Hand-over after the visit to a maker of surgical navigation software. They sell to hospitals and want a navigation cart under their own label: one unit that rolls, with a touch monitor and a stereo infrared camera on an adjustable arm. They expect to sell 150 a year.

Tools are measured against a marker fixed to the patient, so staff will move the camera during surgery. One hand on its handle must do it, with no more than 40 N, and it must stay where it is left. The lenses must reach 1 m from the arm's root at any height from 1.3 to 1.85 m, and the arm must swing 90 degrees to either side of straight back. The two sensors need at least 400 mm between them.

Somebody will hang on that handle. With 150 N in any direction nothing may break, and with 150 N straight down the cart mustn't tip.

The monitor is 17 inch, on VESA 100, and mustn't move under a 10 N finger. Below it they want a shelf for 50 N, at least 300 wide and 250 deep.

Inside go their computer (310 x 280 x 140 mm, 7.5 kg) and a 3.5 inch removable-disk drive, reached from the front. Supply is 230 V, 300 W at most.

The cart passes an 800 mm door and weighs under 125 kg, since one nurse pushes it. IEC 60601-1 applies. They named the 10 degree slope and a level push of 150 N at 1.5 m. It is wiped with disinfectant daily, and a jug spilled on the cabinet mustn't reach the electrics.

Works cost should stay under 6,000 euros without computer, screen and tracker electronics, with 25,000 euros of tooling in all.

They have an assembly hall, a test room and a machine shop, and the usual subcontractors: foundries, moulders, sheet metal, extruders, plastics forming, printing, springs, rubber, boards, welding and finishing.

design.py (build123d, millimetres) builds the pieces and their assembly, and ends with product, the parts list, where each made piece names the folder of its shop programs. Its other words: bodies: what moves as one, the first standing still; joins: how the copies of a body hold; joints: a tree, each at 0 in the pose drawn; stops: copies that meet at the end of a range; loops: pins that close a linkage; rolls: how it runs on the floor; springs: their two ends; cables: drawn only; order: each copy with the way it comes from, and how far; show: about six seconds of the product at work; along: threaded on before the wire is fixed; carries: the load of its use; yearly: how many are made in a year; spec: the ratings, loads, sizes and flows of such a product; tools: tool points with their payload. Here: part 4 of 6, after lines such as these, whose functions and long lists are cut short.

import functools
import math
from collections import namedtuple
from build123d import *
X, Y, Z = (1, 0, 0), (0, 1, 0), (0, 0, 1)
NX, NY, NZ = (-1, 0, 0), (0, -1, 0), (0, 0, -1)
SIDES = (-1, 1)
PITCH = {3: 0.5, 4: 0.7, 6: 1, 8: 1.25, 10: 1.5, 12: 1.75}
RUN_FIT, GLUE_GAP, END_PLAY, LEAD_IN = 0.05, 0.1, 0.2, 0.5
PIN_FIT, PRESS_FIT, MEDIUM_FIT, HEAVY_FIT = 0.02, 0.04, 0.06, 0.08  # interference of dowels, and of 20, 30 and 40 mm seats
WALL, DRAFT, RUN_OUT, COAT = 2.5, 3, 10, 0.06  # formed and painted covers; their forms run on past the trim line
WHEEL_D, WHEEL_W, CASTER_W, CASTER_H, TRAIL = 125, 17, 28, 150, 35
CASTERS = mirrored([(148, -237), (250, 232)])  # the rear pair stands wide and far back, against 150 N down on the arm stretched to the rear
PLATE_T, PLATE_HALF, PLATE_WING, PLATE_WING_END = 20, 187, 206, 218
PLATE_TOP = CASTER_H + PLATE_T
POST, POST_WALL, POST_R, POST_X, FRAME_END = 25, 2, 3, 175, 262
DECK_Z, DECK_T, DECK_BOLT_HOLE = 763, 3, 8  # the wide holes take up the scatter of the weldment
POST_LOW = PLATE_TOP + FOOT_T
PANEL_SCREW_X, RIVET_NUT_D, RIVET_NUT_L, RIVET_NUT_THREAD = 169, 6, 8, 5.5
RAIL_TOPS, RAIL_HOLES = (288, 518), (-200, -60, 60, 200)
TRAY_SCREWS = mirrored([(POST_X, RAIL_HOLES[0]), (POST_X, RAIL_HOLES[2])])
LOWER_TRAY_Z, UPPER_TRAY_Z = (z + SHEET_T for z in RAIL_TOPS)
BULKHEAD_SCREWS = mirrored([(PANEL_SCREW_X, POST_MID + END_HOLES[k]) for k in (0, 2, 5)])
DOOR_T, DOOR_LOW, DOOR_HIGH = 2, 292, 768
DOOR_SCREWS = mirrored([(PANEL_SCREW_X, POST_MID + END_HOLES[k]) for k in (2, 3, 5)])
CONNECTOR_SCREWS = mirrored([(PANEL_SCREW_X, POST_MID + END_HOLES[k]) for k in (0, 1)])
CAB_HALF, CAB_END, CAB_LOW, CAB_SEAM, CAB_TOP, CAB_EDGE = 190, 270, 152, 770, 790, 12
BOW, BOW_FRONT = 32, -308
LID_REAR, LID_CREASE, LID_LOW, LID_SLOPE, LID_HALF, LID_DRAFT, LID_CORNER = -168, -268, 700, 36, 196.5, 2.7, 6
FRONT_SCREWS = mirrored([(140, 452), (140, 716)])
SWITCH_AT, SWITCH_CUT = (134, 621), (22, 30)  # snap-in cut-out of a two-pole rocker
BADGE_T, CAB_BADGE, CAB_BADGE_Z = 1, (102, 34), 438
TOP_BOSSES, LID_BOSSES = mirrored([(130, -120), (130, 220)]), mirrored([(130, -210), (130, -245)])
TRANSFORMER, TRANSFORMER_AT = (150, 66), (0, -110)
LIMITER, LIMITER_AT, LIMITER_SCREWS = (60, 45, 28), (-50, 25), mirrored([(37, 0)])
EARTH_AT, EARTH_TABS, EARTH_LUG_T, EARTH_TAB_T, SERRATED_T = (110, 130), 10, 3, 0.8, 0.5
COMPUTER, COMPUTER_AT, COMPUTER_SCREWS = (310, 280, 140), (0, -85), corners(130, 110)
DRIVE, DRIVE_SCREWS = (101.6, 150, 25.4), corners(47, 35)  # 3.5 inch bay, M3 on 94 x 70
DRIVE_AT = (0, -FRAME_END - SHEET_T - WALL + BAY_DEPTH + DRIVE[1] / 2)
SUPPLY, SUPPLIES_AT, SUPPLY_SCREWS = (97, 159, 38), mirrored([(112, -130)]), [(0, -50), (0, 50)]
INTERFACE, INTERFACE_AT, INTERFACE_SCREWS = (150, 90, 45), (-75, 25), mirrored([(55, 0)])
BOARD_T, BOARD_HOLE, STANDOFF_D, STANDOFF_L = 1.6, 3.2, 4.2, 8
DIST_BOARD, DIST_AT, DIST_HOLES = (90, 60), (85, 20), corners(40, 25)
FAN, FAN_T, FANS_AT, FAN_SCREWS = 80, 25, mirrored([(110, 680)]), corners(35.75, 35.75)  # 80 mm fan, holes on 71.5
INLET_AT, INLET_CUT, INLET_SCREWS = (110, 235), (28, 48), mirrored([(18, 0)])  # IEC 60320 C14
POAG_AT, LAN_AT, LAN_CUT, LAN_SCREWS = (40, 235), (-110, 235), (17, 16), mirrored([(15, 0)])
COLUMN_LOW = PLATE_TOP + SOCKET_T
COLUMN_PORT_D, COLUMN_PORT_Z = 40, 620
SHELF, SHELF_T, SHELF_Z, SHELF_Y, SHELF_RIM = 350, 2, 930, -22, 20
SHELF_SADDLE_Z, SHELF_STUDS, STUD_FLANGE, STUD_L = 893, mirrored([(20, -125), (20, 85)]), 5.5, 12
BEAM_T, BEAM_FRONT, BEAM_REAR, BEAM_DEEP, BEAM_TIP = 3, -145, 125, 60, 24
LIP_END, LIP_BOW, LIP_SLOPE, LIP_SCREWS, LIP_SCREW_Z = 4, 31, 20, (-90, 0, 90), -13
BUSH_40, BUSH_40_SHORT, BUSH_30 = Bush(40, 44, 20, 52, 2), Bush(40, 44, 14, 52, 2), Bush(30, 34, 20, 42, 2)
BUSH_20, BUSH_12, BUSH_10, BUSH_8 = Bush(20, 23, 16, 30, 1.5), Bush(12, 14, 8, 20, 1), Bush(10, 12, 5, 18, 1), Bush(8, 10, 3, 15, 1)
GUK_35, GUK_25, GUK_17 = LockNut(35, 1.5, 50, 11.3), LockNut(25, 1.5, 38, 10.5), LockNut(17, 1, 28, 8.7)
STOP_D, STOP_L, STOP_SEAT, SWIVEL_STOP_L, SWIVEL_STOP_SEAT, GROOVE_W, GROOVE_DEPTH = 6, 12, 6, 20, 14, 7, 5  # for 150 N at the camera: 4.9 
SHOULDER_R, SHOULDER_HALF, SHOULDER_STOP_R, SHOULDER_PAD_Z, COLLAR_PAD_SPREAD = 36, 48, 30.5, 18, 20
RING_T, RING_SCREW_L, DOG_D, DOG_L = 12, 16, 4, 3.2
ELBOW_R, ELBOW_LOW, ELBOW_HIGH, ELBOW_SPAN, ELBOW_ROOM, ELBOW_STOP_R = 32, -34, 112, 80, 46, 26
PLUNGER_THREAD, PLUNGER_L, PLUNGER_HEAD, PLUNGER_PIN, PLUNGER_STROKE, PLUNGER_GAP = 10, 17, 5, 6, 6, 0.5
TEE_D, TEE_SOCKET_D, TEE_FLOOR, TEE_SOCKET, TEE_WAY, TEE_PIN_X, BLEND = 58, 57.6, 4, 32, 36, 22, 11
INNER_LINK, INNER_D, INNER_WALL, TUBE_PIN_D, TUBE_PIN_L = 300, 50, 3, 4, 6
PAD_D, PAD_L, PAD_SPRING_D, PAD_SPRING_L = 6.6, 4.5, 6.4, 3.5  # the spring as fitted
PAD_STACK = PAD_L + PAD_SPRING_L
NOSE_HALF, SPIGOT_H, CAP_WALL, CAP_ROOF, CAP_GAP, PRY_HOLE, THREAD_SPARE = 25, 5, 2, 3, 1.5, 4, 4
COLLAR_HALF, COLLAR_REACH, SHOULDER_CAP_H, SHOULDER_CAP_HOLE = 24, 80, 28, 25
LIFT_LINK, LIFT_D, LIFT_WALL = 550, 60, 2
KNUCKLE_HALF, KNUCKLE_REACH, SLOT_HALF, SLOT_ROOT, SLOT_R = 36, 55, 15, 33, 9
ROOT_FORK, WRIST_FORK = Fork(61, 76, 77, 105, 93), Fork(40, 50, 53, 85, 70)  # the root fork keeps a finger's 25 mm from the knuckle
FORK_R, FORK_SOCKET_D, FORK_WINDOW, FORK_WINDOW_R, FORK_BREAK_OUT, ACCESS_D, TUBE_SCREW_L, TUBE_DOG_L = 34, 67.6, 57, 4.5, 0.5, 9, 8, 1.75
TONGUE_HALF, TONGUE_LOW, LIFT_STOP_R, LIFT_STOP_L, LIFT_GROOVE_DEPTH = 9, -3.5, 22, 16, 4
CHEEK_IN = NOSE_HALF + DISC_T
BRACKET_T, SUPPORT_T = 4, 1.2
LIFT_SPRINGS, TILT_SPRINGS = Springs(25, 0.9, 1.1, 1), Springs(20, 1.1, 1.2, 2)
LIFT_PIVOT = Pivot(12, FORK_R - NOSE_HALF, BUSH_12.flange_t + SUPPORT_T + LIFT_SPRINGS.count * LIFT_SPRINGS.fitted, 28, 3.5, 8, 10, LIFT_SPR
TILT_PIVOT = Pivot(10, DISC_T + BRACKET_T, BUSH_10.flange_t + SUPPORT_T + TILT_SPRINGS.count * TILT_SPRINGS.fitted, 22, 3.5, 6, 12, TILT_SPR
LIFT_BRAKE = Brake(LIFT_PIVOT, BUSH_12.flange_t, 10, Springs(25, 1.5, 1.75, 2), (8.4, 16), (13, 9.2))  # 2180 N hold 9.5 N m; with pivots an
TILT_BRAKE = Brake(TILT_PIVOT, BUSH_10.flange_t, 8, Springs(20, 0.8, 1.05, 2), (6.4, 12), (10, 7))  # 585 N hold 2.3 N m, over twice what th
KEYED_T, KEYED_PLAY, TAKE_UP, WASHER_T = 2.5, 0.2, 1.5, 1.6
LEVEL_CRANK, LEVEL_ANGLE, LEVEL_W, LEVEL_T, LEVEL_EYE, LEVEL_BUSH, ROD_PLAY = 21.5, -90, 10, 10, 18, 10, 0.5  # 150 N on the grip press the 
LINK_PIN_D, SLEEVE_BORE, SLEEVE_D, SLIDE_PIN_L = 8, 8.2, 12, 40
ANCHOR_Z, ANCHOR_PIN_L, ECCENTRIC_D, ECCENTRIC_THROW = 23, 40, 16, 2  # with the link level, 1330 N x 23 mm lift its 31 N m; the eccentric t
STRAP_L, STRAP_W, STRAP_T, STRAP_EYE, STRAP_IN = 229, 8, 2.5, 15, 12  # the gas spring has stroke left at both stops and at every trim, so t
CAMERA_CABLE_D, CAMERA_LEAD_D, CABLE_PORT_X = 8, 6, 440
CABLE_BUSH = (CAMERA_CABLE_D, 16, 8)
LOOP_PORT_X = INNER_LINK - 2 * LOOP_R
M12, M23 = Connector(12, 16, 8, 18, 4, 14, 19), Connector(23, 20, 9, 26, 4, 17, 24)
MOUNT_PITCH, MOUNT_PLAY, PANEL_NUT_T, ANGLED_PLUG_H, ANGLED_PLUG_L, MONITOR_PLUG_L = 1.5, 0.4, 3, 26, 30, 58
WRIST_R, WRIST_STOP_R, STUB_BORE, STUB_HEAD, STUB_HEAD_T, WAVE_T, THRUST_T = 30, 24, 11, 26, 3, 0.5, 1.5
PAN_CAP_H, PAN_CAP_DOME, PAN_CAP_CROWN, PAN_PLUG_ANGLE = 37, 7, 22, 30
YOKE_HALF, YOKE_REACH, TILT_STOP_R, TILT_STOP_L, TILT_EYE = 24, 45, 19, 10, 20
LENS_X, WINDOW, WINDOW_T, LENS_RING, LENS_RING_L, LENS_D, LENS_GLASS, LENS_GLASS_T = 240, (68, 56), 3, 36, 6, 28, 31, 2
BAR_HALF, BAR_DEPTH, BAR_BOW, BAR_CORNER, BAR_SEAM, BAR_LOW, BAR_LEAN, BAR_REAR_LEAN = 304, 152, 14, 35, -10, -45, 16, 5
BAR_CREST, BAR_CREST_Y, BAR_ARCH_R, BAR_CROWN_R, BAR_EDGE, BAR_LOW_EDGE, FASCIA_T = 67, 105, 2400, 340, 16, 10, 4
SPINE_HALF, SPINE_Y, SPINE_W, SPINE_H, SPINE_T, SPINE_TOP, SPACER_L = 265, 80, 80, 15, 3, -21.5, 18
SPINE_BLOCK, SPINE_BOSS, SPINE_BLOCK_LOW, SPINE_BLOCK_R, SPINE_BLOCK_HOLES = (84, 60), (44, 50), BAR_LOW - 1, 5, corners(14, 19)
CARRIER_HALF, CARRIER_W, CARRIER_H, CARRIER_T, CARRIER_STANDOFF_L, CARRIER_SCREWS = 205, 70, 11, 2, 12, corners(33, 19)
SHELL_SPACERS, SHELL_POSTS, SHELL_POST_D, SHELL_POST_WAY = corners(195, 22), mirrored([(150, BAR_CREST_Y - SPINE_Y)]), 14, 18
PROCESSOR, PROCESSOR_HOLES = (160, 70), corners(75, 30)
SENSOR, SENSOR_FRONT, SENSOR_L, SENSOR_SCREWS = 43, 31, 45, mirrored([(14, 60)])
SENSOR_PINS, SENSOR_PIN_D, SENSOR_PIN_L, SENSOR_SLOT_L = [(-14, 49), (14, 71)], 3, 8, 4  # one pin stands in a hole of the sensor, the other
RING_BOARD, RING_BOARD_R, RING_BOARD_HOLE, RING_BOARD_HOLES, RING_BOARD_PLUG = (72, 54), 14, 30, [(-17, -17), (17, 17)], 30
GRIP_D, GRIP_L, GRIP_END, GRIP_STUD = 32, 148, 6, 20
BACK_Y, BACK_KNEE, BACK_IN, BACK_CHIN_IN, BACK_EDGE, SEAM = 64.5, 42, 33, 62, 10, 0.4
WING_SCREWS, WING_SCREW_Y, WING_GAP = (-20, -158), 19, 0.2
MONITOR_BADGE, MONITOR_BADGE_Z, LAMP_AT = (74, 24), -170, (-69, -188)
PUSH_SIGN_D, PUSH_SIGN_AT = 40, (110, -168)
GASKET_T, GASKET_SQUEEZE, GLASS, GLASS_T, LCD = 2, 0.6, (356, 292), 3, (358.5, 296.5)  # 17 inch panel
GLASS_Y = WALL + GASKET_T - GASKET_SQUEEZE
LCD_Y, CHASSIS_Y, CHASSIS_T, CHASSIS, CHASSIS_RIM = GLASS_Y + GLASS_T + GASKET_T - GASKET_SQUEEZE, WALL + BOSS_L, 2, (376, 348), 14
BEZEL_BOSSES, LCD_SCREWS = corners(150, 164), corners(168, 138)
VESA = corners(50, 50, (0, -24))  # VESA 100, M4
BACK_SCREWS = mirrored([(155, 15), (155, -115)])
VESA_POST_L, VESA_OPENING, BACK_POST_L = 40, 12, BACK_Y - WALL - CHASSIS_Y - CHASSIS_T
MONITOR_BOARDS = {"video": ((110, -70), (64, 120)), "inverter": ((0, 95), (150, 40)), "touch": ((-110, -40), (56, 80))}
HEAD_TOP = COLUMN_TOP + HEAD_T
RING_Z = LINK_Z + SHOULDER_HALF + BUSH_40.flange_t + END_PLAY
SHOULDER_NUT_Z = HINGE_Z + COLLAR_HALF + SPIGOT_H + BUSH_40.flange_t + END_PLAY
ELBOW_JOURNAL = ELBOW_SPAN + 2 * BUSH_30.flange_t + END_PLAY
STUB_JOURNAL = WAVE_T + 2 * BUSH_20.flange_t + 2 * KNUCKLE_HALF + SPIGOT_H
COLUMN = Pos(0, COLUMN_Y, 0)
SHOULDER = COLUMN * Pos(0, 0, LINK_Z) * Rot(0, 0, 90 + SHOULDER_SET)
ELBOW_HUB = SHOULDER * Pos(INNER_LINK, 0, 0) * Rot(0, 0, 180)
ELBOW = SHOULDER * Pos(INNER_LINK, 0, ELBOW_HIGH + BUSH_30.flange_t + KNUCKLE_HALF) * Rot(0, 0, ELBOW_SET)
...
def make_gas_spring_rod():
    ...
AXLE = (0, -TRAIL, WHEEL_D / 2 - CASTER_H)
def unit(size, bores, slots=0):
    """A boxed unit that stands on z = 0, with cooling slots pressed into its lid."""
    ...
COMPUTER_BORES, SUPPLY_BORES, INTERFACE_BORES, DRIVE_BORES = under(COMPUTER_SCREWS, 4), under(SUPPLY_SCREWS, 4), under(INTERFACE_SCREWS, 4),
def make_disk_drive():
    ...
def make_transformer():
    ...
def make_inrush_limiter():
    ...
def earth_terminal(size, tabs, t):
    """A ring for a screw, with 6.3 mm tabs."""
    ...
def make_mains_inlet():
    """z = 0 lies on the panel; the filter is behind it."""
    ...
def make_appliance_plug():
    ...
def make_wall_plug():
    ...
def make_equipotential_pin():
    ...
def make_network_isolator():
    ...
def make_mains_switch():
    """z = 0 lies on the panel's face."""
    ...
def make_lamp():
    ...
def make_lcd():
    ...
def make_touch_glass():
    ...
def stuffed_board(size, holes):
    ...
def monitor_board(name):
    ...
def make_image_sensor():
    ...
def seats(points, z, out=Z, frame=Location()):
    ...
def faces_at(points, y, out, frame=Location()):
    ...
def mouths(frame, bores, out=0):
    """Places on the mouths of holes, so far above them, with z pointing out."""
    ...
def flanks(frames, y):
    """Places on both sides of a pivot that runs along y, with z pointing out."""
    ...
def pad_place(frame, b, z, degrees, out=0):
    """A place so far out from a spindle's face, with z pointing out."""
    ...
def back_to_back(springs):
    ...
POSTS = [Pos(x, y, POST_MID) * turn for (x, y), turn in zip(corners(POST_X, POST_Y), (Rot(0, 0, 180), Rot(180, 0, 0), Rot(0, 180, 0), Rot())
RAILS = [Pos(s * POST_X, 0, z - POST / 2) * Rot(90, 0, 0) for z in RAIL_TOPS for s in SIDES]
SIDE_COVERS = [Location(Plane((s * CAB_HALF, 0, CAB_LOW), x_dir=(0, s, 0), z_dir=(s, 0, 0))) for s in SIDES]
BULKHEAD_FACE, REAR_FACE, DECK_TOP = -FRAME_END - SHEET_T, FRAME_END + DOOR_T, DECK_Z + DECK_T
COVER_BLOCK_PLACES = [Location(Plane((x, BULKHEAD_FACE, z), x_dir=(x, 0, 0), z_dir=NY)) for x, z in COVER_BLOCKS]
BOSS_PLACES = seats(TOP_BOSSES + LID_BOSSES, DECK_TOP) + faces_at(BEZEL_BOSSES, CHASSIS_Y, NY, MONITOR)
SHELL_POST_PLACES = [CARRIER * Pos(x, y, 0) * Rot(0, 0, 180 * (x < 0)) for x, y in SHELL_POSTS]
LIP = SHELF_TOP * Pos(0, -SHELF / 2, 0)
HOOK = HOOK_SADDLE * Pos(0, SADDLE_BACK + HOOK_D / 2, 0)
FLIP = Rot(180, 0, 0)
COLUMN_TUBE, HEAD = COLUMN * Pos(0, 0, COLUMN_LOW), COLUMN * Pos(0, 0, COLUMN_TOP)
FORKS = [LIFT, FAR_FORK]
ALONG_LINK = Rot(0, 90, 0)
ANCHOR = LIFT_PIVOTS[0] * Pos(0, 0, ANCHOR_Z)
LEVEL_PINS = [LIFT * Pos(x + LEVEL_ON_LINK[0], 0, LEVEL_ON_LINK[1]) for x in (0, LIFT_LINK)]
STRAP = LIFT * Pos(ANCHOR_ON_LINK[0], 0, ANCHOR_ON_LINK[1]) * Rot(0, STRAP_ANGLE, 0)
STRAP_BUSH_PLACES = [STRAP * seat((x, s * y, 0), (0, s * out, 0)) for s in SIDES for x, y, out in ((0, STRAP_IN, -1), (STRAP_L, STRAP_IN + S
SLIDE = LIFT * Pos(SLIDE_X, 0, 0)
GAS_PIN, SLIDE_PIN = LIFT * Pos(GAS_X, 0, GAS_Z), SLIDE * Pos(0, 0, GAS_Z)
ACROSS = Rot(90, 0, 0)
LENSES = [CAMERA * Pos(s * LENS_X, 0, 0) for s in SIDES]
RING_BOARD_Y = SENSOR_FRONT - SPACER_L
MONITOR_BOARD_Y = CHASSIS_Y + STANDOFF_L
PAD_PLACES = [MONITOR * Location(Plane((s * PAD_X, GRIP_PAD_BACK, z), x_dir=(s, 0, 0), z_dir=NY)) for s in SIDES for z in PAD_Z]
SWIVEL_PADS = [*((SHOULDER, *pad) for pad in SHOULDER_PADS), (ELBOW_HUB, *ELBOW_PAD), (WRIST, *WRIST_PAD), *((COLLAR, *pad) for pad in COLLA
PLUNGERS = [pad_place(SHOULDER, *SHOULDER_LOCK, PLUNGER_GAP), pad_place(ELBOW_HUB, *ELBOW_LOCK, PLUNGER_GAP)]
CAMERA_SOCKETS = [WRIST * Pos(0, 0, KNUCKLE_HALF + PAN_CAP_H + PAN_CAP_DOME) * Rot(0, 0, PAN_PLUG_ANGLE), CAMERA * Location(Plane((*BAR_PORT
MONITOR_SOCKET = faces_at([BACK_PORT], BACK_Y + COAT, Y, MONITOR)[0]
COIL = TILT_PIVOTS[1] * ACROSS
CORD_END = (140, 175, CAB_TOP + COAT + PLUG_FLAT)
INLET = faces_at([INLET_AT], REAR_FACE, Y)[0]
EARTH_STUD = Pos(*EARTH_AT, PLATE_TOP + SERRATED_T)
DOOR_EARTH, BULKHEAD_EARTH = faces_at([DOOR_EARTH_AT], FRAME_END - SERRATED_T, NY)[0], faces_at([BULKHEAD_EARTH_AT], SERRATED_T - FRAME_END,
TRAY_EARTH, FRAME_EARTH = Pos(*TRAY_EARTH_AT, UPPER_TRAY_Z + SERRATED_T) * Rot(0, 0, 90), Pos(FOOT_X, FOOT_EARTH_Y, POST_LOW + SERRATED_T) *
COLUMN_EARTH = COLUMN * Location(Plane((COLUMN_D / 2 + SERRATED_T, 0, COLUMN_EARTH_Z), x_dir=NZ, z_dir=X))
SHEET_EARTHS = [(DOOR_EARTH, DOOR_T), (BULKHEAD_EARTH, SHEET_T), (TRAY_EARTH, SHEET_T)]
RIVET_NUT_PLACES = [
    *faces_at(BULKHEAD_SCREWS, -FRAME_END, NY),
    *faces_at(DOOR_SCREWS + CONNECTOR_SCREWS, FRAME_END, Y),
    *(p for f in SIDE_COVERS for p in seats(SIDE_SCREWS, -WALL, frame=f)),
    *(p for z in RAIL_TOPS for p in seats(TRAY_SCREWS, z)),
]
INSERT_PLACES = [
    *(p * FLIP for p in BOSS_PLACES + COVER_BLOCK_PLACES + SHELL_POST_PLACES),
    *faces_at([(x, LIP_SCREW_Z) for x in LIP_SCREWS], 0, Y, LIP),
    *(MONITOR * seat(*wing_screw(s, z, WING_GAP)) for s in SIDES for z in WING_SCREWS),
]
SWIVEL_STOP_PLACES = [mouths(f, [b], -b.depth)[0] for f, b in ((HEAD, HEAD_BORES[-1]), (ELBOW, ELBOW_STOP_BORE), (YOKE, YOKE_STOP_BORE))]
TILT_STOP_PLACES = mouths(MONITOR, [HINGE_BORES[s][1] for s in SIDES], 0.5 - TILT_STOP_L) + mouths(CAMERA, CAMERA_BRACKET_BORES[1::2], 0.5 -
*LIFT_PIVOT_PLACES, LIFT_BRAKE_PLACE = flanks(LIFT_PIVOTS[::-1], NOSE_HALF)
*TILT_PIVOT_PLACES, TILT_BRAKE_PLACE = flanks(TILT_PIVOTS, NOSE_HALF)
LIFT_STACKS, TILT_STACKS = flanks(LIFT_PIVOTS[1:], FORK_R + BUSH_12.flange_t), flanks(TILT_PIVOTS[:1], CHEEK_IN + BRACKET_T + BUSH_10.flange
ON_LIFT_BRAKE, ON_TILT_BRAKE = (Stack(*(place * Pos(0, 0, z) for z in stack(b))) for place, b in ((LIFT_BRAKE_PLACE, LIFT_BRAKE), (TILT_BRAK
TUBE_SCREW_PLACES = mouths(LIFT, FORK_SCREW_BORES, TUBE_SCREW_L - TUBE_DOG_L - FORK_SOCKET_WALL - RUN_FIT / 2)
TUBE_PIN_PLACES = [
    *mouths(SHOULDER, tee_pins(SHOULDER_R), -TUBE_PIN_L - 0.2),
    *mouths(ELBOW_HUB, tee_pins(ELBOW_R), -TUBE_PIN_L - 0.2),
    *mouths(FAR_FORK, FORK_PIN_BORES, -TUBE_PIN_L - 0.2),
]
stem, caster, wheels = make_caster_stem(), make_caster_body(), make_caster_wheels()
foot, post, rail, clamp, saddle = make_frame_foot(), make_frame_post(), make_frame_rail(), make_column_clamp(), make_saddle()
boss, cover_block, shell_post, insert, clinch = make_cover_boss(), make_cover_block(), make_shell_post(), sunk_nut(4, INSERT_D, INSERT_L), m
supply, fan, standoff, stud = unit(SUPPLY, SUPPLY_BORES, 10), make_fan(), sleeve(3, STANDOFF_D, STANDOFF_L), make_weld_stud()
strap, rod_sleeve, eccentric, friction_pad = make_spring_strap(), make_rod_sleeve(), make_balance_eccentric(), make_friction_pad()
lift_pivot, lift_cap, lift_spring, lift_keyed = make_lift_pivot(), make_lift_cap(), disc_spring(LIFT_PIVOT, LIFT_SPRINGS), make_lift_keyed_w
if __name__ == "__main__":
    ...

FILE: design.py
    tilt_pivot, tilt_cap, tilt_spring, tilt_keyed, monitor_disc = make_tilt_pivot(), make_tilt_cap(), disc_spring(TILT_PIVOT, TILT_SPRINGS), make_tilt_keyed_washer(), make_monitor_friction_disc()
    plunger_body, plunger_pin, camera_socket, camera_plug, lens_seal = make_plunger_body(), make_plunger_pin(), panel_socket(M12), make_camera_plug(), make_lens_seal()
    eye_bush, strap_bush = sleeve(LINK_PIN_D + RUN_FIT, LEVEL_BUSH + PRESS_FIT, LEVEL_T), bush(BUSH_8._replace(bore=LINK_PIN_D + RUN_FIT))
    window, lens_ring, cover_glass, sensor, illuminator = make_filter_window(), make_lens_ring(), pin(LENS_GLASS, (0, LENS_GLASS_T)), make_image_sensor(), make_illuminator_board()
    wing_pad, gasket = make_wing_pad(), make_screen_gasket()
    rivet_nut, earth_tab, pad_spring = sunk_nut(4, RIVET_NUT_D, RIVET_NUT_L), earth_terminal(4, 1, EARTH_TAB_T), pin(PAD_SPRING_D, (0, PAD_SPRING_L))

    assembly = Compound(children=[
        Pos(0, 0, CASTER_H) * make_base_plate(),  # Base plate-1
        *[Pos(x, y, CASTER_H) * stem for x, y in CASTERS],  # Caster stem
        *[Pos(x, y, CASTER_H) * caster for x, y in CASTERS],  # Caster body
        *[Pos(x, y, CASTER_H) * Pos(AXLE) * Rot(0, 90, 0) * wheels for x, y in CASTERS],  # Caster wheels
        *[Pos(s * FOOT_X, 0, PLATE_TOP) * Rot(0, 0, 180 * (s < 0)) * foot for s in SIDES],  # Frame foot
        *[p * post for p in POSTS],  # Frame post
        *[p * rail for p in RAILS],  # Frame rail
        Pos(0, 0, DECK_Z) * make_deck(),  # Deck-1
        *[p * rivet_nut for p in RIVET_NUT_PLACES],  # Rivet nut
        *[p * cap_screw(8, 20) for p in seats(FRAME_BOLTS, POST_LOW) + seats(SOCKET_BOLTS, COLUMN_LOW, frame=COLUMN)],  # Base bolt
        faces_at([(0, 0)], -FRAME_END, NY)[0] * make_bulkhead(),  # Bulkhead-1
        *[p * button(4, 10) for p in faces_at(BULKHEAD_SCREWS, BULKHEAD_FACE, NY)],  # Bulkhead screw
        *[p * clinch for p in faces_at(FRONT_SCREWS, -FRAME_END, Y) + faces_at(VESA + BACK_SCREWS, CHASSIS_Y, NY, MONITOR)],  # Clinch nut
        FRONT_PANEL * make_front_panel(),  # Front panel-1
        *[p * button(4, 8) for p in faces_at(FRONT_SCREWS, BULKHEAD_FACE - WALL, NY)],  # Front panel screw
        faces_at([SWITCH_AT], BULKHEAD_FACE - WALL, NY)[0] * make_mains_switch(),  # Mains switch-1
        Pos(0, 0, CAB_LOW) * make_lower_cover(),  # Lower cover-1
        faces_at([(0, CAB_BADGE_Z)], BOW_FRONT, NY)[0] * make_cabinet_badge(),  # Cabinet badge-1
        *[p * cover_block for p in COVER_BLOCK_PLACES],  # Cover block
        *[p * button(4, 8) for p in faces_at(COVER_BLOCKS, -FRAME_END, Y)],  # Lower cover screw
        SIDE_COVERS[0] * make_left_side_cover(),  # Left side cover-1
        SIDE_COVERS[1] * make_right_side_cover(),  # Right side cover-1
        *[p * button(4, 10) for f in SIDE_COVERS for p in seats(SIDE_SCREWS, 0, frame=f)],  # Side cover screw
        Pos(0, 0, CAB_SEAM) * make_top_cover(),  # Top cover-1
        Pos(0, 0, LID_LOW) * make_blue_band(),  # Blue band-1
        COLUMN * Pos(0, 0, CAB_TOP) * make_column_seal(),  # Column seal-1
        *[p * boss for p in BOSS_PLACES],  # Cover boss
        *[p * insert for p in INSERT_PLACES],  # Insert
        *[p * button(4, 10) for p in seats(TOP_BOSSES + LID_BOSSES, DECK_Z, NZ)],  # Top cover screw
        faces_at([(0, 0)], REAR_FACE, NY)[0] * make_rear_door(),  # Rear door-1
        faces_at([(0, 0)], REAR_FACE, NY)[0] * make_connector_plate(),  # Connector plate-1
        *[p * button(4, 10) for p in faces_at(DOOR_SCREWS + CONNECTOR_SCREWS, REAR_FACE, Y)],  # Rear screw
        *[p * fan for p in faces_at(FANS_AT, FRAME_END, NY)],  # Fan
        *[p * button(4, 35) for at in FANS_AT for p in faces_at(spread(FAN_SCREWS, at), REAR_FACE, Y)],  # Fan screw
        *[p * nut(4, 7, 5) for at in FANS_AT for p in faces_at(spread(FAN_SCREWS, at), FRAME_END - FAN_T, NY)],  # Fan nut
        INLET * make_mains_inlet(),  # Mains inlet-1
        *[p * button(3, 10) for p in seats(INLET_SCREWS, 3, frame=INLET)],  # Inlet screw
        *[p * nut(3, 5.5, 4) for p in seats(INLET_SCREWS, -DOOR_T, NZ, INLET)],  # Inlet nut
        INLET * Pos(0, 0, 3) * make_appliance_plug(),  # Appliance plug-1
        Pos(CORD_END) * Rot(-90, 0, 0) * make_wall_plug(),  # Wall plug-1
        faces_at([POAG_AT], REAR_FACE, Y)[0] * make_equipotential_pin(),  # Equipotential pin-1
        faces_at([POAG_AT], FRAME_END - SERRATED_T, NY)[0] * nut(6, 10, 7),  # Earth nut-1
        faces_at([LAN_AT], FRAME_END, Y)[0] * make_network_isolator(),  # Network isolator-1
        *[p * button(3, 6) for p in faces_at(spread(LAN_SCREWS, LAN_AT), REAR_FACE, Y)],  # Isolator screw
        Pos(*TRANSFORMER_AT, PLATE_TOP) * make_transformer(),  # Isolation transformer-1
        Pos(*TRANSFORMER_AT, PLATE_TOP + TRANSFORMER[1]) * sleeve(8.4, 16, WASHER_T),  # Washer-1
        Pos(*TRANSFORMER_AT, PLATE_TOP + TRANSFORMER[1] + WASHER_T) * cap_screw(8, 80),  # Transformer bolt-1
        Pos(*LIMITER_AT, PLATE_TOP) * make_inrush_limiter(),  # Inrush limiter-1
        *[p * button(4, 8) for p in seats(spread(LIMITER_SCREWS, LIMITER_AT), PLATE_TOP + 2)],  # Limiter screw
        *[p * sleeve(6.4, 11, SERRATED_T) for p in (Pos(*EARTH_AT, PLATE_TOP), *faces_at([POAG_AT], FRAME_END, NY))],  # Earth stud washer
        EARTH_STUD * earth_terminal(6, EARTH_TABS, EARTH_LUG_T),  # Earth lug-1
        EARTH_STUD * Pos(0, 0, EARTH_LUG_T) * button(6, 12),  # Earth stud-1
        *[p * FLIP * sleeve(4.3, 8, SERRATED_T) for p in (DOOR_EARTH, BULKHEAD_EARTH, TRAY_EARTH, COLUMN_EARTH, FRAME_EARTH)],  # Earth tab washer
        *[p * earth_tab for p in (DOOR_EARTH, BULKHEAD_EARTH, COLUMN_EARTH, FRAME_EARTH)],  # Earth tab
        TRAY_EARTH * earth_terminal(4, 3, EARTH_TAB_T),  # Tray earth tab-1
        *[p * FLIP * Pos(0, 0, SERRATED_T + t) * button(4, 10) for p, t in SHEET_EARTHS],  # Earth screw
        *[p * Pos(0, 0, EARTH_TAB_T) * button(4, 8) for p in (COLUMN_EARTH, FRAME_EARTH)],  # Earth tab screw
        *[p * Pos(0, 0, EARTH_TAB_T) * nut(4, 7, 5) for p, _ in SHEET_EARTHS],  # Earth tab nut
        Pos(0, 0, LOWER_TRAY_Z) * make_lower_tray(),  # Lower tray-1
        Pos(0, 0, UPPER_TRAY_Z) * make_upper_tray(),  # Upper tray-1
        *[p * button(4, 10) for z in (LOWER_TRAY_Z, UPPER_TRAY_Z) for p in seats(TRAY_SCREWS, z)],  # Tray screw
        Pos(*COMPUTER_AT, LOWER_TRAY_Z) * unit(COMPUTER, COMPUTER_BORES, 16),  # Computer-1
        *[Pos(*at, UPPER_TRAY_Z) * supply for at in SUPPLIES_AT],  # DC supply
        Pos(*INTERFACE_AT, UPPER_TRAY_Z) * unit(INTERFACE, INTERFACE_BORES, 4),  # Tracker interface-1
        *[p * button(4, 8) for p in seats(spread(COMPUTER_SCREWS, COMPUTER_AT), RAIL_TOPS[0], NZ) + seats(UPPER_TRAY_UNIT_SCREWS, RAIL_TOPS[1], NZ)],  # Unit screw
        Pos(*DRIVE_AT, UPPER_TRAY_Z) * make_disk_drive(),  # Disk drive-1
        *[p * button(3, 6) for p in seats(spread(DRIVE_SCREWS, DRIVE_AT), RAIL_TOPS[1], NZ)],  # Drive screw
        *[p * standoff for p in seats(spread(DIST_HOLES, DIST_AT), RAIL_TOPS[1]) + faces_at(BOARD_STANDOFFS, CHASSIS_Y, Y, MONITOR)],  # Standoff
        Pos(*DIST_AT, RAIL_TOPS[1] + STANDOFF_L) * make_distribution_board(),  # Distribution board-1
        *[p * button(3, 6) for p in seats(spread(DIST_HOLES, DIST_AT), RAIL_TOPS[1] + STANDOFF_L + BOARD_T) + faces_at(BOARD_STANDOFFS, MONITOR_BOARD_Y + BOARD_T, Y, MONITOR)],  # Board screw

        COLUMN * Pos(0, 0, PLATE_TOP) * make_column_socket(),  # Column socket-1
        COLUMN_TUBE * make_column(),  # Column-1
        *[p * button(8, 20) for p in mouths(COLUMN_TUBE, COLUMN_BORES[:8])],  # Column screw
        mouths(COLUMN_TUBE, COLUMN_BORES[-1:])[0] * cable_bush(COLUMN_PORT_D - 5, COLUMN_PORT_D, 12),  # Column bush-1
        *[p * clamp for p in CLAMPS],  # Column clamp
        *[p * button(6, 30) for f in CLAMPS for p in mouths(f, CLAMP_CROSS_BORES[:1])],  # Clamp screw
        *[p * button(6, 30) for f in CLAMPS for p in mouths(f, CLAMP_TOP_BORES)],  # Clamp bolt
        *[p * sleeve(6.4, 12, WASHER_T) for p in seats(DECK_BOLTS, DECK_Z, NZ)],  # Clamp washer
        *[p * nut(6, 10, 7) for p in seats(DECK_BOLTS, DECK_Z - WASHER_T, NZ)],  # Clamp nut
        *[p * saddle for p in (SHELF_SADDLE, HOOK_SADDLE)],  # Saddle
        *[p * button(6, 30) for f in (SHELF_SADDLE, HOOK_SADDLE) for p in mouths(f, SADDLE_BORES[:2])],  # Saddle screw
        SHELF_TOP * make_shelf_beam(),  # Shelf beam-1
        *[p * button(6, 12) for p in mouths(SHELF_SADDLE, SADDLE_BORES[4:], BEAM_T)],  # Beam screw
        SHELF_TOP * make_shelf(),  # Shelf-1
        *[p * stud for p in seats(SHELF_STUDS, -SHELF_T, NZ, SHELF_TOP)],  # Shelf stud
        *[p * sleeve(4.3, 12, WASHER_T) for p in seats(SHELF_STUDS, -SHELF_T - BEAM_T, NZ, SHELF_TOP)],  # Shelf washer
        *[p * nut(4, 7, 5) for p in seats(SHELF_STUDS, -SHELF_T - BEAM_T - WASHER_T, NZ, SHELF_TOP)],  # Shelf nut
        LIP * make_shelf_lip(),  # Shelf lip-1
        *[p * button(4, 8) for p in faces_at([(x, LIP_SCREW_Z) for x in LIP_SCREWS], SHELF_T, Y, LIP)],  # Lip screw
        HOOK * make_hook_bar(),  # Hook bar-1
        *[p * button(6, 35) for p in mouths(HOOK, HOOK_BORES)],  # Hook screw
        HEAD * make_column_head(),  # Column head-1
        COLUMN * Pos(0, 0, HEAD_TOP) * make_shoulder_spindle(),  # Shoulder spindle-1
        COLUMN * Pos(0, 0, RING_Z) * make_stop_ring(),  # Stop ring-1
        mouths(COLUMN * Pos(0, 0, RING_Z), RING_BORES[:1], (BUSH_40.bore - RUN_FIT) / 2 + RING_SCREW_L - DOG_L - SHOULDER_R)[0] * dog_screw(RING_SCREW_L, DOG_L),  # Ring screw-1
        COLUMN * Pos(0, 0, SHOULDER_NUT_Z) * lock_nut(GUK_35),  # Shoulder nut-1
        *[p * dowel(STOP_D, SWIVEL_STOP_L) for p in SWIVEL_STOP_PLACES],  # Swivel stop pin
        mouths(COLUMN * Pos(0, 0, RING_Z), RING_BORES[-1:], -STOP_SEAT)[0] * dowel(STOP_D, STOP_L),  # Stop pin-1
        *[pad_place(*swivel) * friction_pad for swivel in SWIVEL_PADS],  # Friction pad
        *[pad_place(*swivel, PAD_L) * pad_spring for swivel in SWIVEL_PADS],  # Pad spring
        *[pad_place(*swivel, PAD_STACK + 8) * set_screw(8, 8) for swivel in SWIVEL_PADS],  # Friction screw

        SHOULDER * make_shoulder_hub(),  # Shoulder hub-1
        *[SHOULDER * seat((0, 0, s * SHOULDER_HALF), (0, 0, s)) * bush(BUSH_40) for s in SIDES],  # Shoulder bush
        SHOULDER * Pos(SHOULDER_R + TEE_FLOOR, 0, 0) * ALONG_LINK * make_inner_tube(),  # Inner tube-1
        *[p * dowel(TUBE_PIN_D, TUBE_PIN_L) for p in TUBE_PIN_PLACES],  # Tube pin
        ELBOW_HUB * make_elbow_hub(),  # Elbow hub-1
        *[ELBOW_HUB * seat((0, 0, z), out) * bush(BUSH_30) for z, out in ((ELBOW_HIGH - ELBOW_SPAN, NZ), (ELBOW_HIGH, Z))],  # Elbow bush
        ELBOW_HUB * Pos(0, 0, ELBOW_LOW) * make_elbow_plug(),  # Elbow plug-1
        *[p * button(3, 10) for p in mouths(ELBOW_HUB * Pos(0, 0, ELBOW_LOW), ELBOW_PLUG_BORES)],  # Elbow plug screw
        SHOULDER * seat((LOOP_PORT_X, 0, -INNER_D / 2), NZ) * cable_bush(*CABLE_BUSH, INNER_WALL + 2),  # Loop bush-1
        *[p * plunger_body for p in PLUNGERS],  # Plunger body
        *[p * plunger_pin for p in PLUNGERS],  # Plunger pin
        ELBOW * make_elbow_knuckle(),  # Elbow knuckle-1
        ELBOW * Pos(0, 0, -KNUCKLE_HALF) * FLIP * make_elbow_spindle(),  # Elbow spindle-1
        ELBOW * Pos(0, 0, -KNUCKLE_HALF - ELBOW_JOURNAL) * FLIP * lock_nut(GUK_25),  # Elbow nut-1
        *[ANCHOR * Location(Plane((-ECCENTRIC_THROW, s * SLOT_HALF, 0), x_dir=X, z_dir=(0, s, 0))) * eccentric for s in SIDES],  # Balance eccentric
        *[p * set_screw(4, 5) for p in seats(ECCENTRIC_SCREWS, ANCHOR_Z + (ECCENTRIC_D - RUN_FIT) / 2 + 5, frame=ELBOW)],  # Eccentric screw
        *[p * ACROSS * Pos(0, 0, -NOSE_HALF) * dowel(LINK_PIN_D, 2 * NOSE_HALF) for p in LEVEL_PINS],  # Link pin
        ANCHOR * ACROSS * Pos(0, 0, -ANCHOR_PIN_L / 2) * dowel(LINK_PIN_D, ANCHOR_PIN_L),  # Anchor pin-1

        *[p * rod_sleeve for p in flanks(LEVEL_PINS[:1], SLOT_HALF - ROD_SLEEVE_L - END_PLAY / 2)],  # Rod sleeve
        ANCHOR * ACROSS * Pos(0, 0, -STRAP_SLEEVE_L / 2) * make_strap_sleeve(),  # Strap sleeve-1
        LIFT_BRAKE_PLACE * make_lift_friction_disc(),  # Lift friction disc-1
        *[p * lift_pivot for p in LIFT_PIVOT_PLACES],  # Lift pivot
        *[p * support_ring(LIFT_PIVOT) for p in LIFT_STACKS],  # Lift support ring
        *[p * Pos(0, 0, SUPPORT_T) * lift_spring for p in LIFT_STACKS],  # Lift disc spring
        *[p * lift_cap for p in LIFT_PIVOT_PLACES],  # Lift cap
        LIFT_BRAKE_PLACE * make_lift_brake_stud(),  # Lift brake stud-1
        *[p * lift_keyed for p in (ON_LIFT_BRAKE.inner, ON_LIFT_BRAKE.outer)],  # Lift keyed washer
        *[ON_LIFT_BRAKE.springs * turn * disc_spring(LIFT_PIVOT, LIFT_BRAKE.springs) for turn in back_to_back(LIFT_BRAKE.springs)],  # Lift brake spring
        ON_LIFT_BRAKE.washer * sleeve(*LIFT_BRAKE.washer, WASHER_T),  # Lift brake washer-1
        ON_LIFT_BRAKE.nut * nut(LIFT_PIVOT.thread, *LIFT_BRAKE.nut),  # Lift brake nut-1
        LIFT_BRAKE_PLACE * make_lift_brake_cap(),  # Lift brake cap-1
        LIFT * make_link_fork(),  # Link fork-1
        *[p * dowel(STOP_D, LIFT_STOP_L) for p in flanks([LIFT * Pos(-LIFT_STOP_R, 0, 0)], NOSE_HALF - LIFT_GROOVE_DEPTH + 1)],  # Lift stop pin
        *[p * dog_screw(TUBE_SCREW_L, TUBE_DOG_L) for p in TUBE_SCREW_PLACES],  # Tube screw
        FAR_FORK * make_wrist_fork(),  # Wrist fork-1
        *[p * bush(BUSH_12) for p in flanks(FORKS, FORK_R)],  # Lift bush
        LIFT * Pos(ROOT_FORK.floor, 0, 0) * ALONG_LINK * make_lift_tube(),  # Lift tube-1
        LIFT * seat((CABLE_PORT_X, -LIFT_D / 2, 0), NY) * cable_bush(*CABLE_BUSH, 3.5),  # Cable bush-1
        GAS_PIN * ACROSS * Pos(0, 0, -TONGUE_HALF) * dowel(LINK_PIN_D, 2 * TONGUE_HALF),  # Gas spring pin-1
        GAS_PIN * make_gas_spring_body(),  # Gas spring body-1
        SLIDE_PIN * make_gas_spring_rod(),  # Gas spring rod-1
        SLIDE * make_spring_slide(),  # Spring slide-1
        SLIDE_PIN * ACROSS * Pos(0, 0, -SLIDE_PIN_L / 2) * dowel(LINK_PIN_D, SLIDE_PIN_L),  # Slide pin-1
        *[p * sleeve(LINK_PIN_D - PRESS_FIT, STRAP_EYE, 1.3) for p in flanks([SLIDE_PIN], STRAP_IN + STRAP_T + BUSH_8.flange_t + END_PLAY)],  # Strap retainer
        *[STRAP * Pos(0, s * (STRAP_IN + STRAP_T / 2), 0) * ACROSS * strap for s in SIDES],  # Spring strap
        *[p * strap_bush for p in STRAP_BUSH_PLACES],  # Strap bush
        LEVEL_PINS[0] * ACROSS * make_levelling_rod(),  # Levelling rod-1
        *[p * ACROSS * Pos(0, 0, -LEVEL_T / 2) * eye_bush for p in LEVEL_PINS],  # Eye bush
        WRIST * make_wrist_knuckle(),  # Wrist knuckle-1
        *[WRIST * seat((0, 0, z), out) * bush(BUSH_20) for z, out in ((-KNUCKLE_HALF, NZ), (KNUCKLE_HALF + SPIGOT_H, Z))],  # Pan bush
        WRIST * Pos(0, 0, KNUCKLE_HALF) * make_pan_cap(),  # Pan cap-1
        *[p * camera_socket for p in CAMERA_SOCKETS],  # Camera socket
        *[p * camera_plug for p in CAMERA_SOCKETS],  # Camera plug
        YOKE * make_camera_yoke(),  # Camera yoke-1
        YOKE * Pos(0, 0, YOKE_HALF) * make_pan_stub(),  # Pan stub-1
        YOKE * Pos(0, 0, YOKE_HALF) * sleeve(21, 27, WAVE_T),  # Wave washer-1
        YOKE * Pos(0, 0, YOKE_HALF + STUB_JOURNAL) * sleeve(GUK_17.thread + 0.1, 24, THRUST_T),  # Thrust ring-1
        YOKE * Pos(0, 0, YOKE_HALF + STUB_JOURNAL + THRUST_T) * lock_nut(GUK_17),  # Pan nut-1
        COIL * make_tilt_balance_spring(),  # Tilt balance spring-1
        COIL * Pos(0, 0, -ARBOR_L / 2) * make_spring_arbor(),  # Spring arbor-1
        *[p * monitor_disc for p in flanks(TILT_PIVOTS[:1], NOSE_HALF)],  # Monitor friction disc
        TILT_BRAKE_PLACE * make_camera_friction_disc(),  # Camera friction disc-1
        *[p * tilt_pivot for p in TILT_PIVOT_PLACES],  # Tilt pivot
        *[p * support_ring(TILT_PIVOT) for p in TILT_STACKS],  # Tilt support ring
        *[p * Pos(0, 0, SUPPORT_T) * turn * tilt_spring for turn in back_to_back(TILT_SPRINGS) for p in TILT_STACKS],  # Tilt disc spring
        *[p * tilt_cap for p in TILT_PIVOT_PLACES],  # Tilt cap
        TILT_BRAKE_PLACE * make_tilt_brake_stud(),  # Tilt brake stud-1
        *[p * tilt_keyed for p in (ON_TILT_BRAKE.inner, ON_TILT_BRAKE.outer)],  # Tilt keyed washer
        *[ON_TILT_BRAKE.springs * turn * disc_spring(TILT_PIVOT, TILT_BRAKE.springs) for turn in back_to_back(TILT_BRAKE.springs)],  # Tilt brake spring
        ON_TILT_BRAKE.washer * sleeve(*TILT_BRAKE.washer, WASHER_T),  # Tilt brake washer-1
        ON_TILT_BRAKE.nut * nut(TILT_PIVOT.thread, *TILT_BRAKE.nut),  # Tilt brake nut-1
        TILT_BRAKE_PLACE * make_tilt_brake_cap(),  # Tilt brake cap-1
        *[p * bush(BUSH_10) for p in flanks(TILT_PIVOTS, CHEEK_IN + BRACKET_T)],  # Tilt bush
        *[p * dowel(STOP_D, TILT_STOP_L) for p in TILT_STOP_PLACES],  # Tilt stop pin

        CAMERA * make_camera_bracket(),  # Camera bracket-1
        CAMERA * Pos(0, SPINE_Y, SPINE_BLOCK_LOW) * make_spine_block(),  # Spine block-1
        CARRIER * make_shell_carrier(),  # Shell carrier-1
        *[p * button(4, 8) for p in seats(CARRIER_SCREWS, 0, frame=CARRIER) + seats(SHELL_POSTS, -CARRIER_T, NZ, CARRIER)],  # Carrier screw
        *[p * sleeve(3, STANDOFF_D, CARRIER_STANDOFF_L) for p in seats(SHELL_SPACERS, 0, NZ, CARRIER)],  # Carrier standoff
        SPINE * make_tracker_spine(),  # Tracker spine-1
        *[p * dowel(SENSOR_PIN_D, SENSOR_PIN_L) for p in seats(SENSOR_PIN_SEATS, -SPINE_T, frame=SPINE)],  # Sensor pin
        *[p * button(4, 12) for p in seats(SPINE_BLOCK_HOLES, 0, frame=SPINE) + seats(SPINE_BLOCK_HOLES, SPINE_BLOCK_LOW - BRACKET_T - SPINE_TOP, NZ, SPINE)],  # Spine screw
        CAMERA * Pos(0, SPINE_Y, SPINE_BLOCK_LOW - BRACKET_T) * make_camera_grip(),  # Camera grip-1
        CAMERA * Pos(0, SPINE_Y, SPINE_BLOCK_LOW - BRACKET_T - GRIP_STUD + 40) * pin(8, (-40, 0)),  # Grip stud-1
        *[p * sensor for p in LENSES],  # Image sensor
        *[p * button(4, 10) for p in seats(SENSOR_SEATS, -SPINE_T, NZ, SPINE)],  # Sensor screw
        *[p * hex_spacer(3, 5.5, SPACER_L) for p in seats(PROCESSOR_HOLES, 0, frame=SPINE) + [q for f in LENSES for q in faces_at(RING_BOARD_HOLES, SENSOR_FRONT, NY, f)]],  # Camera spacer
        SPINE * Pos(0, 0, SPACER_L) * stuffed_board(PROCESSOR, PROCESSOR_HOLES),  # Tracker processor-1
        *[faces_at([(0, 0)], RING_BOARD_Y, NY, f)[0] * Rot(0, 0, a) * illuminator for f, a in zip(LENSES, (180, 0))],  # Illuminator board
        *[p * button(3, 10) for p in seats(PROCESSOR_HOLES, SPACER_L + BOARD_T, frame=SPINE) + [q for f in LENSES for q in faces_at(RING_BOARD_HOLES, RING_BOARD_Y - BOARD_T, NY, f)] + seats(SHELL_SPACERS, BAR_LOW - COAT - SPINE_TOP, NZ, SPINE)],  # Camera screw
        CAMERA * make_camera_top_shell(),  # Camera top shell-1
        CAMERA * make_camera_bottom_shell(),  # Camera bottom shell-1
        CAMERA_SOCKETS[1] * FLIP * Pos(0, 0, WALL + COAT) * Rot(0, 0, 90) * nut(M12.mount, M12.nut, PANEL_NUT_T),  # Camera socket nut-1
        CAMERA * make_camera_fascia(),  # Camera fascia-1
        CAMERA * make_camera_blue_panel(),  # Camera blue panel-1
        *[p * shell_post for p in SHELL_POST_PLACES],  # Shell post
        *[faces_at([(0, 0)], WINDOW_T, NY, f)[0] * window for f in LENSES],  # Filter window
        *[faces_at([(0, 0)], FASCIA_T, NY, f)[0] * lens_ring for f in LENSES],  # Lens ring
        *[faces_at([(0, 0)], FASCIA_T, NY, f)[0] * cover_glass for f in LENSES],  # Lens window
        *[faces_at([(0, 0)], FASCIA_T, Y, f)[0] * lens_seal for f in LENSES],  # Lens seal

        COLLAR * make_monitor_collar(),  # Monitor collar-1
        *[COLLAR * seat((0, 0, z), out) * bush(BUSH_40_SHORT) for z, out in ((-COLLAR_HALF, NZ), (COLLAR_HALF + SPIGOT_H, Z))],  # Collar bush
        COLLAR * Pos(0, 0, COLLAR_HALF) * make_shoulder_cap(),  # Shoulder cap-1
        COLLAR * Pos(0, 0, COLLAR_HALF + SHOULDER_CAP_H) * cable_bush(SHOULDER_CAP_HOLE - 2, SHOULDER_CAP_HOLE, CAP_ROOF + 1),  # Shoulder grommet-1
        MONITOR * make_left_hinge_bracket(),  # Left hinge bracket-1
        MONITOR * make_right_hinge_bracket(),  # Right hinge bracket-1
        *[p * button(4, 12) for p in faces_at(VESA, HINGE_Y + BRACKET_T, Y, MONITOR)],  # VESA screw
        *[p * hex_spacer(4, 8, VESA_POST_L) for p in faces_at(VESA, CHASSIS_Y + CHASSIS_T, Y, MONITOR)],  # VESA post
        *[p * hex_spacer(4, 7, BACK_POST_L) for p in faces_at(BACK_SCREWS, CHASSIS_Y + CHASSIS_T, Y, MONITOR)],  # Shell spacer
        MONITOR * Pos(0, CHASSIS_Y, 0) * make_monitor_chassis(),  # Monitor chassis-1
        *[p * button(4, 8) for p in faces_at(BEZEL_BOSSES, CHASSIS_Y + CHASSIS_T, Y, MONITOR)],  # Chassis screw
        MONITOR * make_lcd(),  # LCD module-1
        *[p * button(3, 6) for p in faces_at(LCD_SCREWS, CHASSIS_Y + CHASSIS_T, Y, MONITOR)],  # LCD screw
        faces_at([(0, 0)], GLASS_Y + GLASS_T, NY, MONITOR)[0] * make_touch_glass(),  # Touch glass-1
        *[faces_at([(0, 0)], y, NY, MONITOR)[0] * gasket for y in (GLASS_Y, LCD_Y)],  # Screen gasket
        faces_at([MONITOR_BOARDS["video"][0]], MONITOR_BOARD_Y, Y, MONITOR)[0] * monitor_board("video"),  # Video board-1
        faces_at([MONITOR_BOARDS["inverter"][0]], MONITOR_BOARD_Y, Y, MONITOR)[0] * monitor_board("inverter"),  # Backlight inverter-1
        faces_at([MONITOR_BOARDS["touch"][0]], MONITOR_BOARD_Y, Y, MONITOR)[0] * monitor_board("touch"),  # Touch controller-1
        MONITOR * make_bezel(),  # Bezel-1
        faces_at([(0, MONITOR_BADGE_Z)], 0, NY, MONITOR)[0] * make_monitor_badge(),  # Monitor badge-1
        faces_at([PUSH_SIGN_AT], 0, NY, MONITOR)[0] * make_pushing_sign(),  # Pushing sign-1
        faces_at([LAMP_AT], WALL + 1, NY, MONITOR)[0] * make_lamp(),  # Power lamp-1
        MONITOR * make_left_wing(),  # Left wing-1
        MONITOR * make_right_wing(),  # Right wing-1
        *[MONITOR * seat(*wing_screw(s, z, -WALL)) * button(4, 10) for s in SIDES for z in WING_SCREWS],  # Wing screw
        *[p * wing_pad for p in PAD_PLACES],  # Wing pad
        MONITOR * make_rear_shell(),  # Rear shell-1
        *[p * button(4, 8) for p in faces_at(BACK_SCREWS, BACK_Y + COAT, Y, MONITOR)],  # Rear shell screw
        MONITOR_SOCKET * panel_socket(M23),  # Monitor socket-1
        MONITOR_SOCKET * FLIP * Pos(0, 0, WALL + COAT) * nut(M23.mount, M23.nut, PANEL_NUT_T),  # Monitor socket nut-1
        MONITOR_SOCKET * make_monitor_plug(),  # Monitor plug-1
        MONITOR * make_hood(),  # Hood-1
    ])


# ---------------------------------------------------------------- pieces

WHITE, BLUE, VIOLET, NAVY, GREY = "#e9e6da paint", "#3f86d6 paint", "#5f74c4 paint", "#141c4a plastic", "#8d9094 paint"
ALU, SHEET_ALU, STAINLESS, STEEL, GALVANISED, ACETAL = "aluminium 6061-T6", "aluminium 5052-H32", "stainless steel 303", "mild steel S235", "galvanised steel DX51D", "acetal (POM)"
SATIN = "#a39c92 anodised aluminium"


def folder(name):
    return name.lower().replace(" ", "_")


def made(material, finish, *names, **more):
    return {n: {"folder": folder(n), "material": material, "finish": finish, **more} for n in names}


def standard(designation, *names, **more):
    return {n: {"bought": designation, **more} for n in names}


def bought(what, finish, grams, *names, **more):
    return {n: {"bought": what, "finish": finish, "grams": grams, **more} for n in names}


def thread(male, d, at, along, length, pitch=None):
    return {"male": male, "d": d, "pitch": pitch or PITCH[d], "from": list(at), "to": list(Vector(at) + Vector(along) * length)}


def sockets(bores):
    return [thread(False, b.tap or b.d, b.at, b.along, b.thread or b.depth) for b in bores]


def spacer_threads(size, length):
    return [thread(True, size, (0, 0, 0), NZ, 5), thread(False, size, (0, 0, length), NZ, 10)]


def nut_thread(n, z=0, male=False):
    start = z + 2 * n.pitch * male
    return [thread(male, n.thread, (0, 0, start), Z, z + n.width + THREAD_SPARE * male - start, n.pitch)]


def pivot_thread(p):
    return [thread(True, p.thread, (0, 0, -2), NZ, p.thread_l - 2)]


def brake_threads(b):
    d, _, shoulder, _, width = brake_seat(b)
    return [*pivot_thread(b.pivot), thread(True, d, (0, 0, shoulder + width), Z, stack(b).end - shoulder - width)]


def coupling_thread(c, male):
    start = c.flange_t + (not male)
    return thread(male, c.coupling, (0, 0, start), Z, c.top - start, 1)


def socket_threads(c):
    return [thread(True, c.mount, (0, 0, 0), NZ, c.mount_l, MOUNT_PITCH), coupling_thread(c, True)]


def mount_thread(c, z, length):
    return [thread(False, c.mount, (0, 0, z), Z, length, MOUNT_PITCH)]


def iglidur(b, grams, name):
    return bought(f"iglidur G flanged plain bearing GFM-{b.bore:02d}{b.outside}-{b.length:02d}", "dark grey plastic", grams, name, material="PA6-GF30")


def hardened_pin(d, length, name):
    return bought(f"hardened dowel pin ISO 8734 {d}m6 x {length}", "steel", round(0.0062 * d * d * length, 1), name, material="bearing steel 100Cr6")


CASTER = "twin-wheel swivel caster 125 mm, 100 kg, M12 stem, with total-lock brake pedal"
GAS_SPRING = "gas spring 10/23, stroke 50, 1200 N, 177 between eyes of 8.1"
PLUNGER = "indexing plunger M10 with rest position, hardened pin 6, stroke 6"

PIECES = {
    **made(STEEL, GREY, "Base plate", "Frame foot", "Frame post", "Frame rail", "Deck", "Shelf beam"),
    **made(GALVANISED, "zinc steel", "Bulkhead", "Lower tray", "Upper tray"),
    **made(SHEET_ALU, WHITE, "Rear door", "Connector plate"),
    **made(SHEET_ALU, "aluminium", "Monitor chassis", "Shell carrier"),
    **made(SHEET_ALU, SATIN, "Camera bracket", "Left hinge bracket", "Right hinge bracket"),
    **made("ABS V0", WHITE, "Left side cover", "Right side cover", "Top cover", "Front panel", "Lower cover", "Bezel", "Rear shell", "Camera top shell", "Camera bottom shell", "Camera fascia"),
    **made("ABS V0", BLUE, "Blue band"),
    **made("ABS V0", "off-white plastic", "Cover boss", "Cover block", "Shell post"),
    **made("PA12", WHITE, "Left wing", "Right wing"),
    **made("PA12", VIOLET, "Camera blue panel"),
    **made("ABS V0", "#5f74c4 plastic", "Wing pad"),
    **made("PA12", "#4470bd paint", "Shelf lip"),
    **made("resin", "#141c4a paint", "Cabinet badge"),
    **made("acrylic", NAVY, "Monitor badge"),
    **made("acrylic", "white plastic", "Pushing sign"),
    **made("acrylic", "#101216 plastic", "Filter window"),
    **made("fabric", "#1b2436 fabric", "Hood"),
    **made("foam", "black foam", "Screen gasket", "Lens seal"),
    **made("stainless steel 304", "#968e86 brushed stainless steel", "Shelf"),
    **made("stainless steel 304", "stainless steel", "Hook bar", "Spring strap", "Lift keyed washer", "Tilt keyed washer"),
    **made("spring steel", "zinc steel", "Tilt balance spring"),
    **made("alloy steel 42CrMo4", "zinc steel", "Levelling rod"),
    **made(ALU, SATIN, "Column", "Column head", "Saddle", "Stop ring", "Shoulder hub", "Elbow hub", "Inner tube", "Lift tube", "Link fork", "Wrist fork", "Shoulder cap"),
    **made(ALU, SATIN, "Pan cap", threads=mount_thread(M12, PAN_CAP_H - CAP_ROOF, CAP_ROOF + PAN_CAP_DOME)),
    **made(ALU, SATIN, "Elbow knuckle", threads=sockets(LIFT_PIVOT_BORES)),
    **made(ALU, SATIN, "Wrist knuckle", threads=sockets(WRIST_PIVOT_BORES)),
    **made(ALU, SATIN, "Monitor collar", threads=sockets(COLLAR_PIVOT_BORES)),
    **made(ALU, SATIN, "Camera yoke", threads=sockets(YOKE_PIVOT_BORES)),
    **made(ALU, "aluminium", "Column socket", "Column clamp", "Spine block", "Lens ring"),
    **made("aluminium 6063-T6", "aluminium", "Tracker spine"),
    **made(STAINLESS, "stainless steel", "Shoulder spindle", threads=nut_thread(GUK_35, SHOULDER_NUT_Z - HEAD_TOP, True)),
    **made(STAINLESS, "stainless steel", "Elbow spindle", threads=nut_thread(GUK_25, ELBOW_JOURNAL, True)),
    **made(STAINLESS, "stainless steel", "Pan stub", threads=nut_thread(GUK_17, STUB_JOURNAL, True)),
    **made("stainless steel 420", "stainless steel", "Lift pivot", threads=pivot_thread(LIFT_PIVOT)),
    **made("stainless steel 420", "stainless steel", "Tilt pivot", threads=pivot_thread(TILT_PIVOT)),
    **made("stainless steel 420", "stainless steel", "Lift brake stud", threads=brake_threads(LIFT_BRAKE)),
    **made("stainless steel 420", "stainless steel", "Tilt brake stud", threads=brake_threads(TILT_BRAKE)),
    **made(STAINLESS, "stainless steel", "Balance eccentric"),
    **made("PA12", "#9a968f paint", "Lift cap", "Tilt cap", "Lift brake cap", "Tilt brake cap"),
    **made(ACETAL, "#9a968f plastic", "Elbow plug"),
    **made(ACETAL, "white plastic", "Friction pad", "Spring slide", "Rod sleeve", "Strap sleeve", "Spring arbor"),
    **made(ACETAL, "#14161c plastic", "Camera grip"),
    **made("phenolic laminate", "brown plastic", "Lift friction disc", "Monitor friction disc", "Camera friction disc"),
    **made("FR4", "green", "Distribution board", "Illuminator board"),
    **bought(CASTER, "zinc steel", 150, "Caster stem", material="steel", threads=[thread(True, 12, (0, 0, 0), Z, PLATE_T - 1)]),
    **bought(CASTER, "#e6e6e2 plastic", 400, "Caster body", material="PA6"),
    **bought(CASTER, "#4c4e50 rubber", 450, "Caster wheels", material="PA6"),
    **bought(GAS_SPRING, "black paint", 160, "Gas spring body", material="steel"),
    **bought(GAS_SPRING, "chrome", 60, "Gas spring rod", material="steel"),
    **bought(PLUNGER, "stainless steel", 11, "Plunger body", material="stainless steel 303", threads=[thread(True, PLUNGER_THREAD, (0, 0, 0), Z, PLUNGER_L)]),
    **bought(PLUNGER, "black plastic", 9, "Plunger pin", material="steel"),
    **iglidur(BUSH_40, 10, "Shoulder bush"), **iglidur(BUSH_40_SHORT, 7, "Collar bush"), **iglidur(BUSH_30, 7, "Elbow bush"),
    **iglidur(BUSH_20, 3, "Pan bush"), **iglidur(BUSH_12, 0.7, "Lift bush"), **iglidur(BUSH_10, 0.5, "Tilt bush"), **iglidur(BUSH_8, 0.3, "Strap bush"),
    **bought("iglidur G sleeve bearing 8 x 10 x 10", "dark grey plastic", 0.4, "Eye bush", material="PA6-GF30"),
    **bought("self-locking slotted nut GUK 35 x 1.5, with polyamide ring", "zinc steel", 70, "Shoulder nut", material="steel", threads=nut_thread(GUK_35)),
    **bought("self-locking slotted nut GUK 25 x 1.5, with polyamide ring", "zinc steel", 42, "Elbow nut", material="steel", threads=nut_thread(GUK_25)),
    **bought("self-locking slotted nut GUK 17 x 1, with polyamide ring", "zinc steel", 20, "Pan nut", material="steel", threads=nut_thread(GUK_17)),
    **bought("disc spring DIN 2093 B25, 25 x 12.2 x 0.9, 850 N as fitted", "blackened steel", 2.6, "Lift disc spring", material="spring steel"),
    **bought("disc spring DIN 2093 A20, 20 x 10.2 x 1.1, 1500 N as fitted", "blackened steel", 2, "Tilt disc spring", material="spring steel"),
    **bought("weld stud ISO 13918 PT M4x12, A2", "stainless steel", 1.3, "Shelf stud", material="stainless steel 304", threads=[thread(True, 4, (0, 0, 1.5), Z, STUD_L - 1.5)]),
    **bought("heavy washer DIN 7349 M4, 4.3 x 12 x 1.6", "stainless steel", 1.2, "Shelf washer", material="stainless steel 304"),
    **bought("wave spring washer 21 x 27 x 0.3, 60 N at 0.5", "blackened steel", 0.5, "Wave washer", material="spring steel"),
    **bought("disc spring DIN 2093 A25, 25 x 12.2 x 1.5, 2180 N as fitted", "blackened steel", 4.4, "Lift brake spring", material="spring steel"),
    **bought("disc spring DIN 2093 B20, 20 x 10.2 x 0.8, 585 N as fitted", "blackened steel", 1.5, "Tilt brake spring", material="spring steel"),
    **bought("support ring DIN 988 S 17 x 24 x 1.5", "steel", 2.6, "Thrust ring", material="spring steel"),
    **bought("serrated lock washer DIN 6798 A 4.3", "zinc steel", 0.15, "Earth tab washer", material="spring steel"),
    **bought("serrated lock washer DIN 6798 A 6.4", "zinc steel", 0.3, "Earth stud washer", material="spring steel"),
    **bought("hexagon spacer M3x18, male and female", "nickel", 3, "Camera spacer", material="brass", threads=spacer_threads(3, SPACER_L)),
    **bought("hexagon spacer M4x40, male and female", "zinc steel", 15, "VESA post", material="steel", threads=spacer_threads(4, VESA_POST_L)),
    **bought("hexagon spacer M4x36, male and female", "nickel", 11, "Shell spacer", material="brass", threads=spacer_threads(4, BACK_POST_L)),
    **bought("cable grommet for a 40 mm hole", "black rubber", 5, "Column bush", material="rubber"),
    **bought("V-ring seal VA 120, EPDM", "grey rubber", 15, "Column seal", material="rubber EPDM"),
    **bought("M12 panel socket, 8 poles, 30 V 2 A, M16x1.5 mount, with leads", "nickel", 16, "Camera socket", material="brass", threads=socket_threads(M12)),
    **bought("M12 angled plug, 8 poles, shielded, 30 V 2 A", "#55585c plastic", 24, "Camera plug", threads=[coupling_thread(M12, False)]),
    **bought("panel nut M16x1.5", "nickel", 3, "Camera socket nut", material="brass", threads=mount_thread(M12, 0, PANEL_NUT_T)),
    **bought("M23 panel socket, 19 poles, 60 V 7 A, M20x1.5 mount, with leads", "nickel", 45, "Monitor socket", material="brass", threads=socket_threads(M23)),
    **bought("M23 plug, 19 poles, shielded, 60 V 7 A, with a gland for three cables", "nickel", 80, "Monitor plug", material="brass", threads=[coupling_thread(M23, False)]),
    **bought("panel nut M20x1.5", "nickel", 5, "Monitor socket nut", material="brass", threads=mount_thread(M23, 0, PANEL_NUT_T)),
    **bought("cable grommet for a 25 mm hole", "black rubber", 2, "Shoulder grommet", material="rubber"),
    **bought("slit strain-relief grommet for a 16 mm hole, groove 3.5, grips 8 mm cable", "black rubber", 1.5, "Cable bush", material="rubber"),
    **bought("slit strain-relief grommet for a 16 mm hole, groove 5, grips 8 mm cable", "black rubber", 1.5, "Loop bush", material="rubber"),
    **bought("medical computer 230 V 150 W with its own supply and fan", "light grey paint", 7500, "Computer", threads=sockets(COMPUTER_BORES)),
    **bought("3.5 inch removable-disk drive, USB 5 V 4 W", "#b9b2aa plastic", 380, "Disk drive", threads=sockets(DRIVE_BORES)),
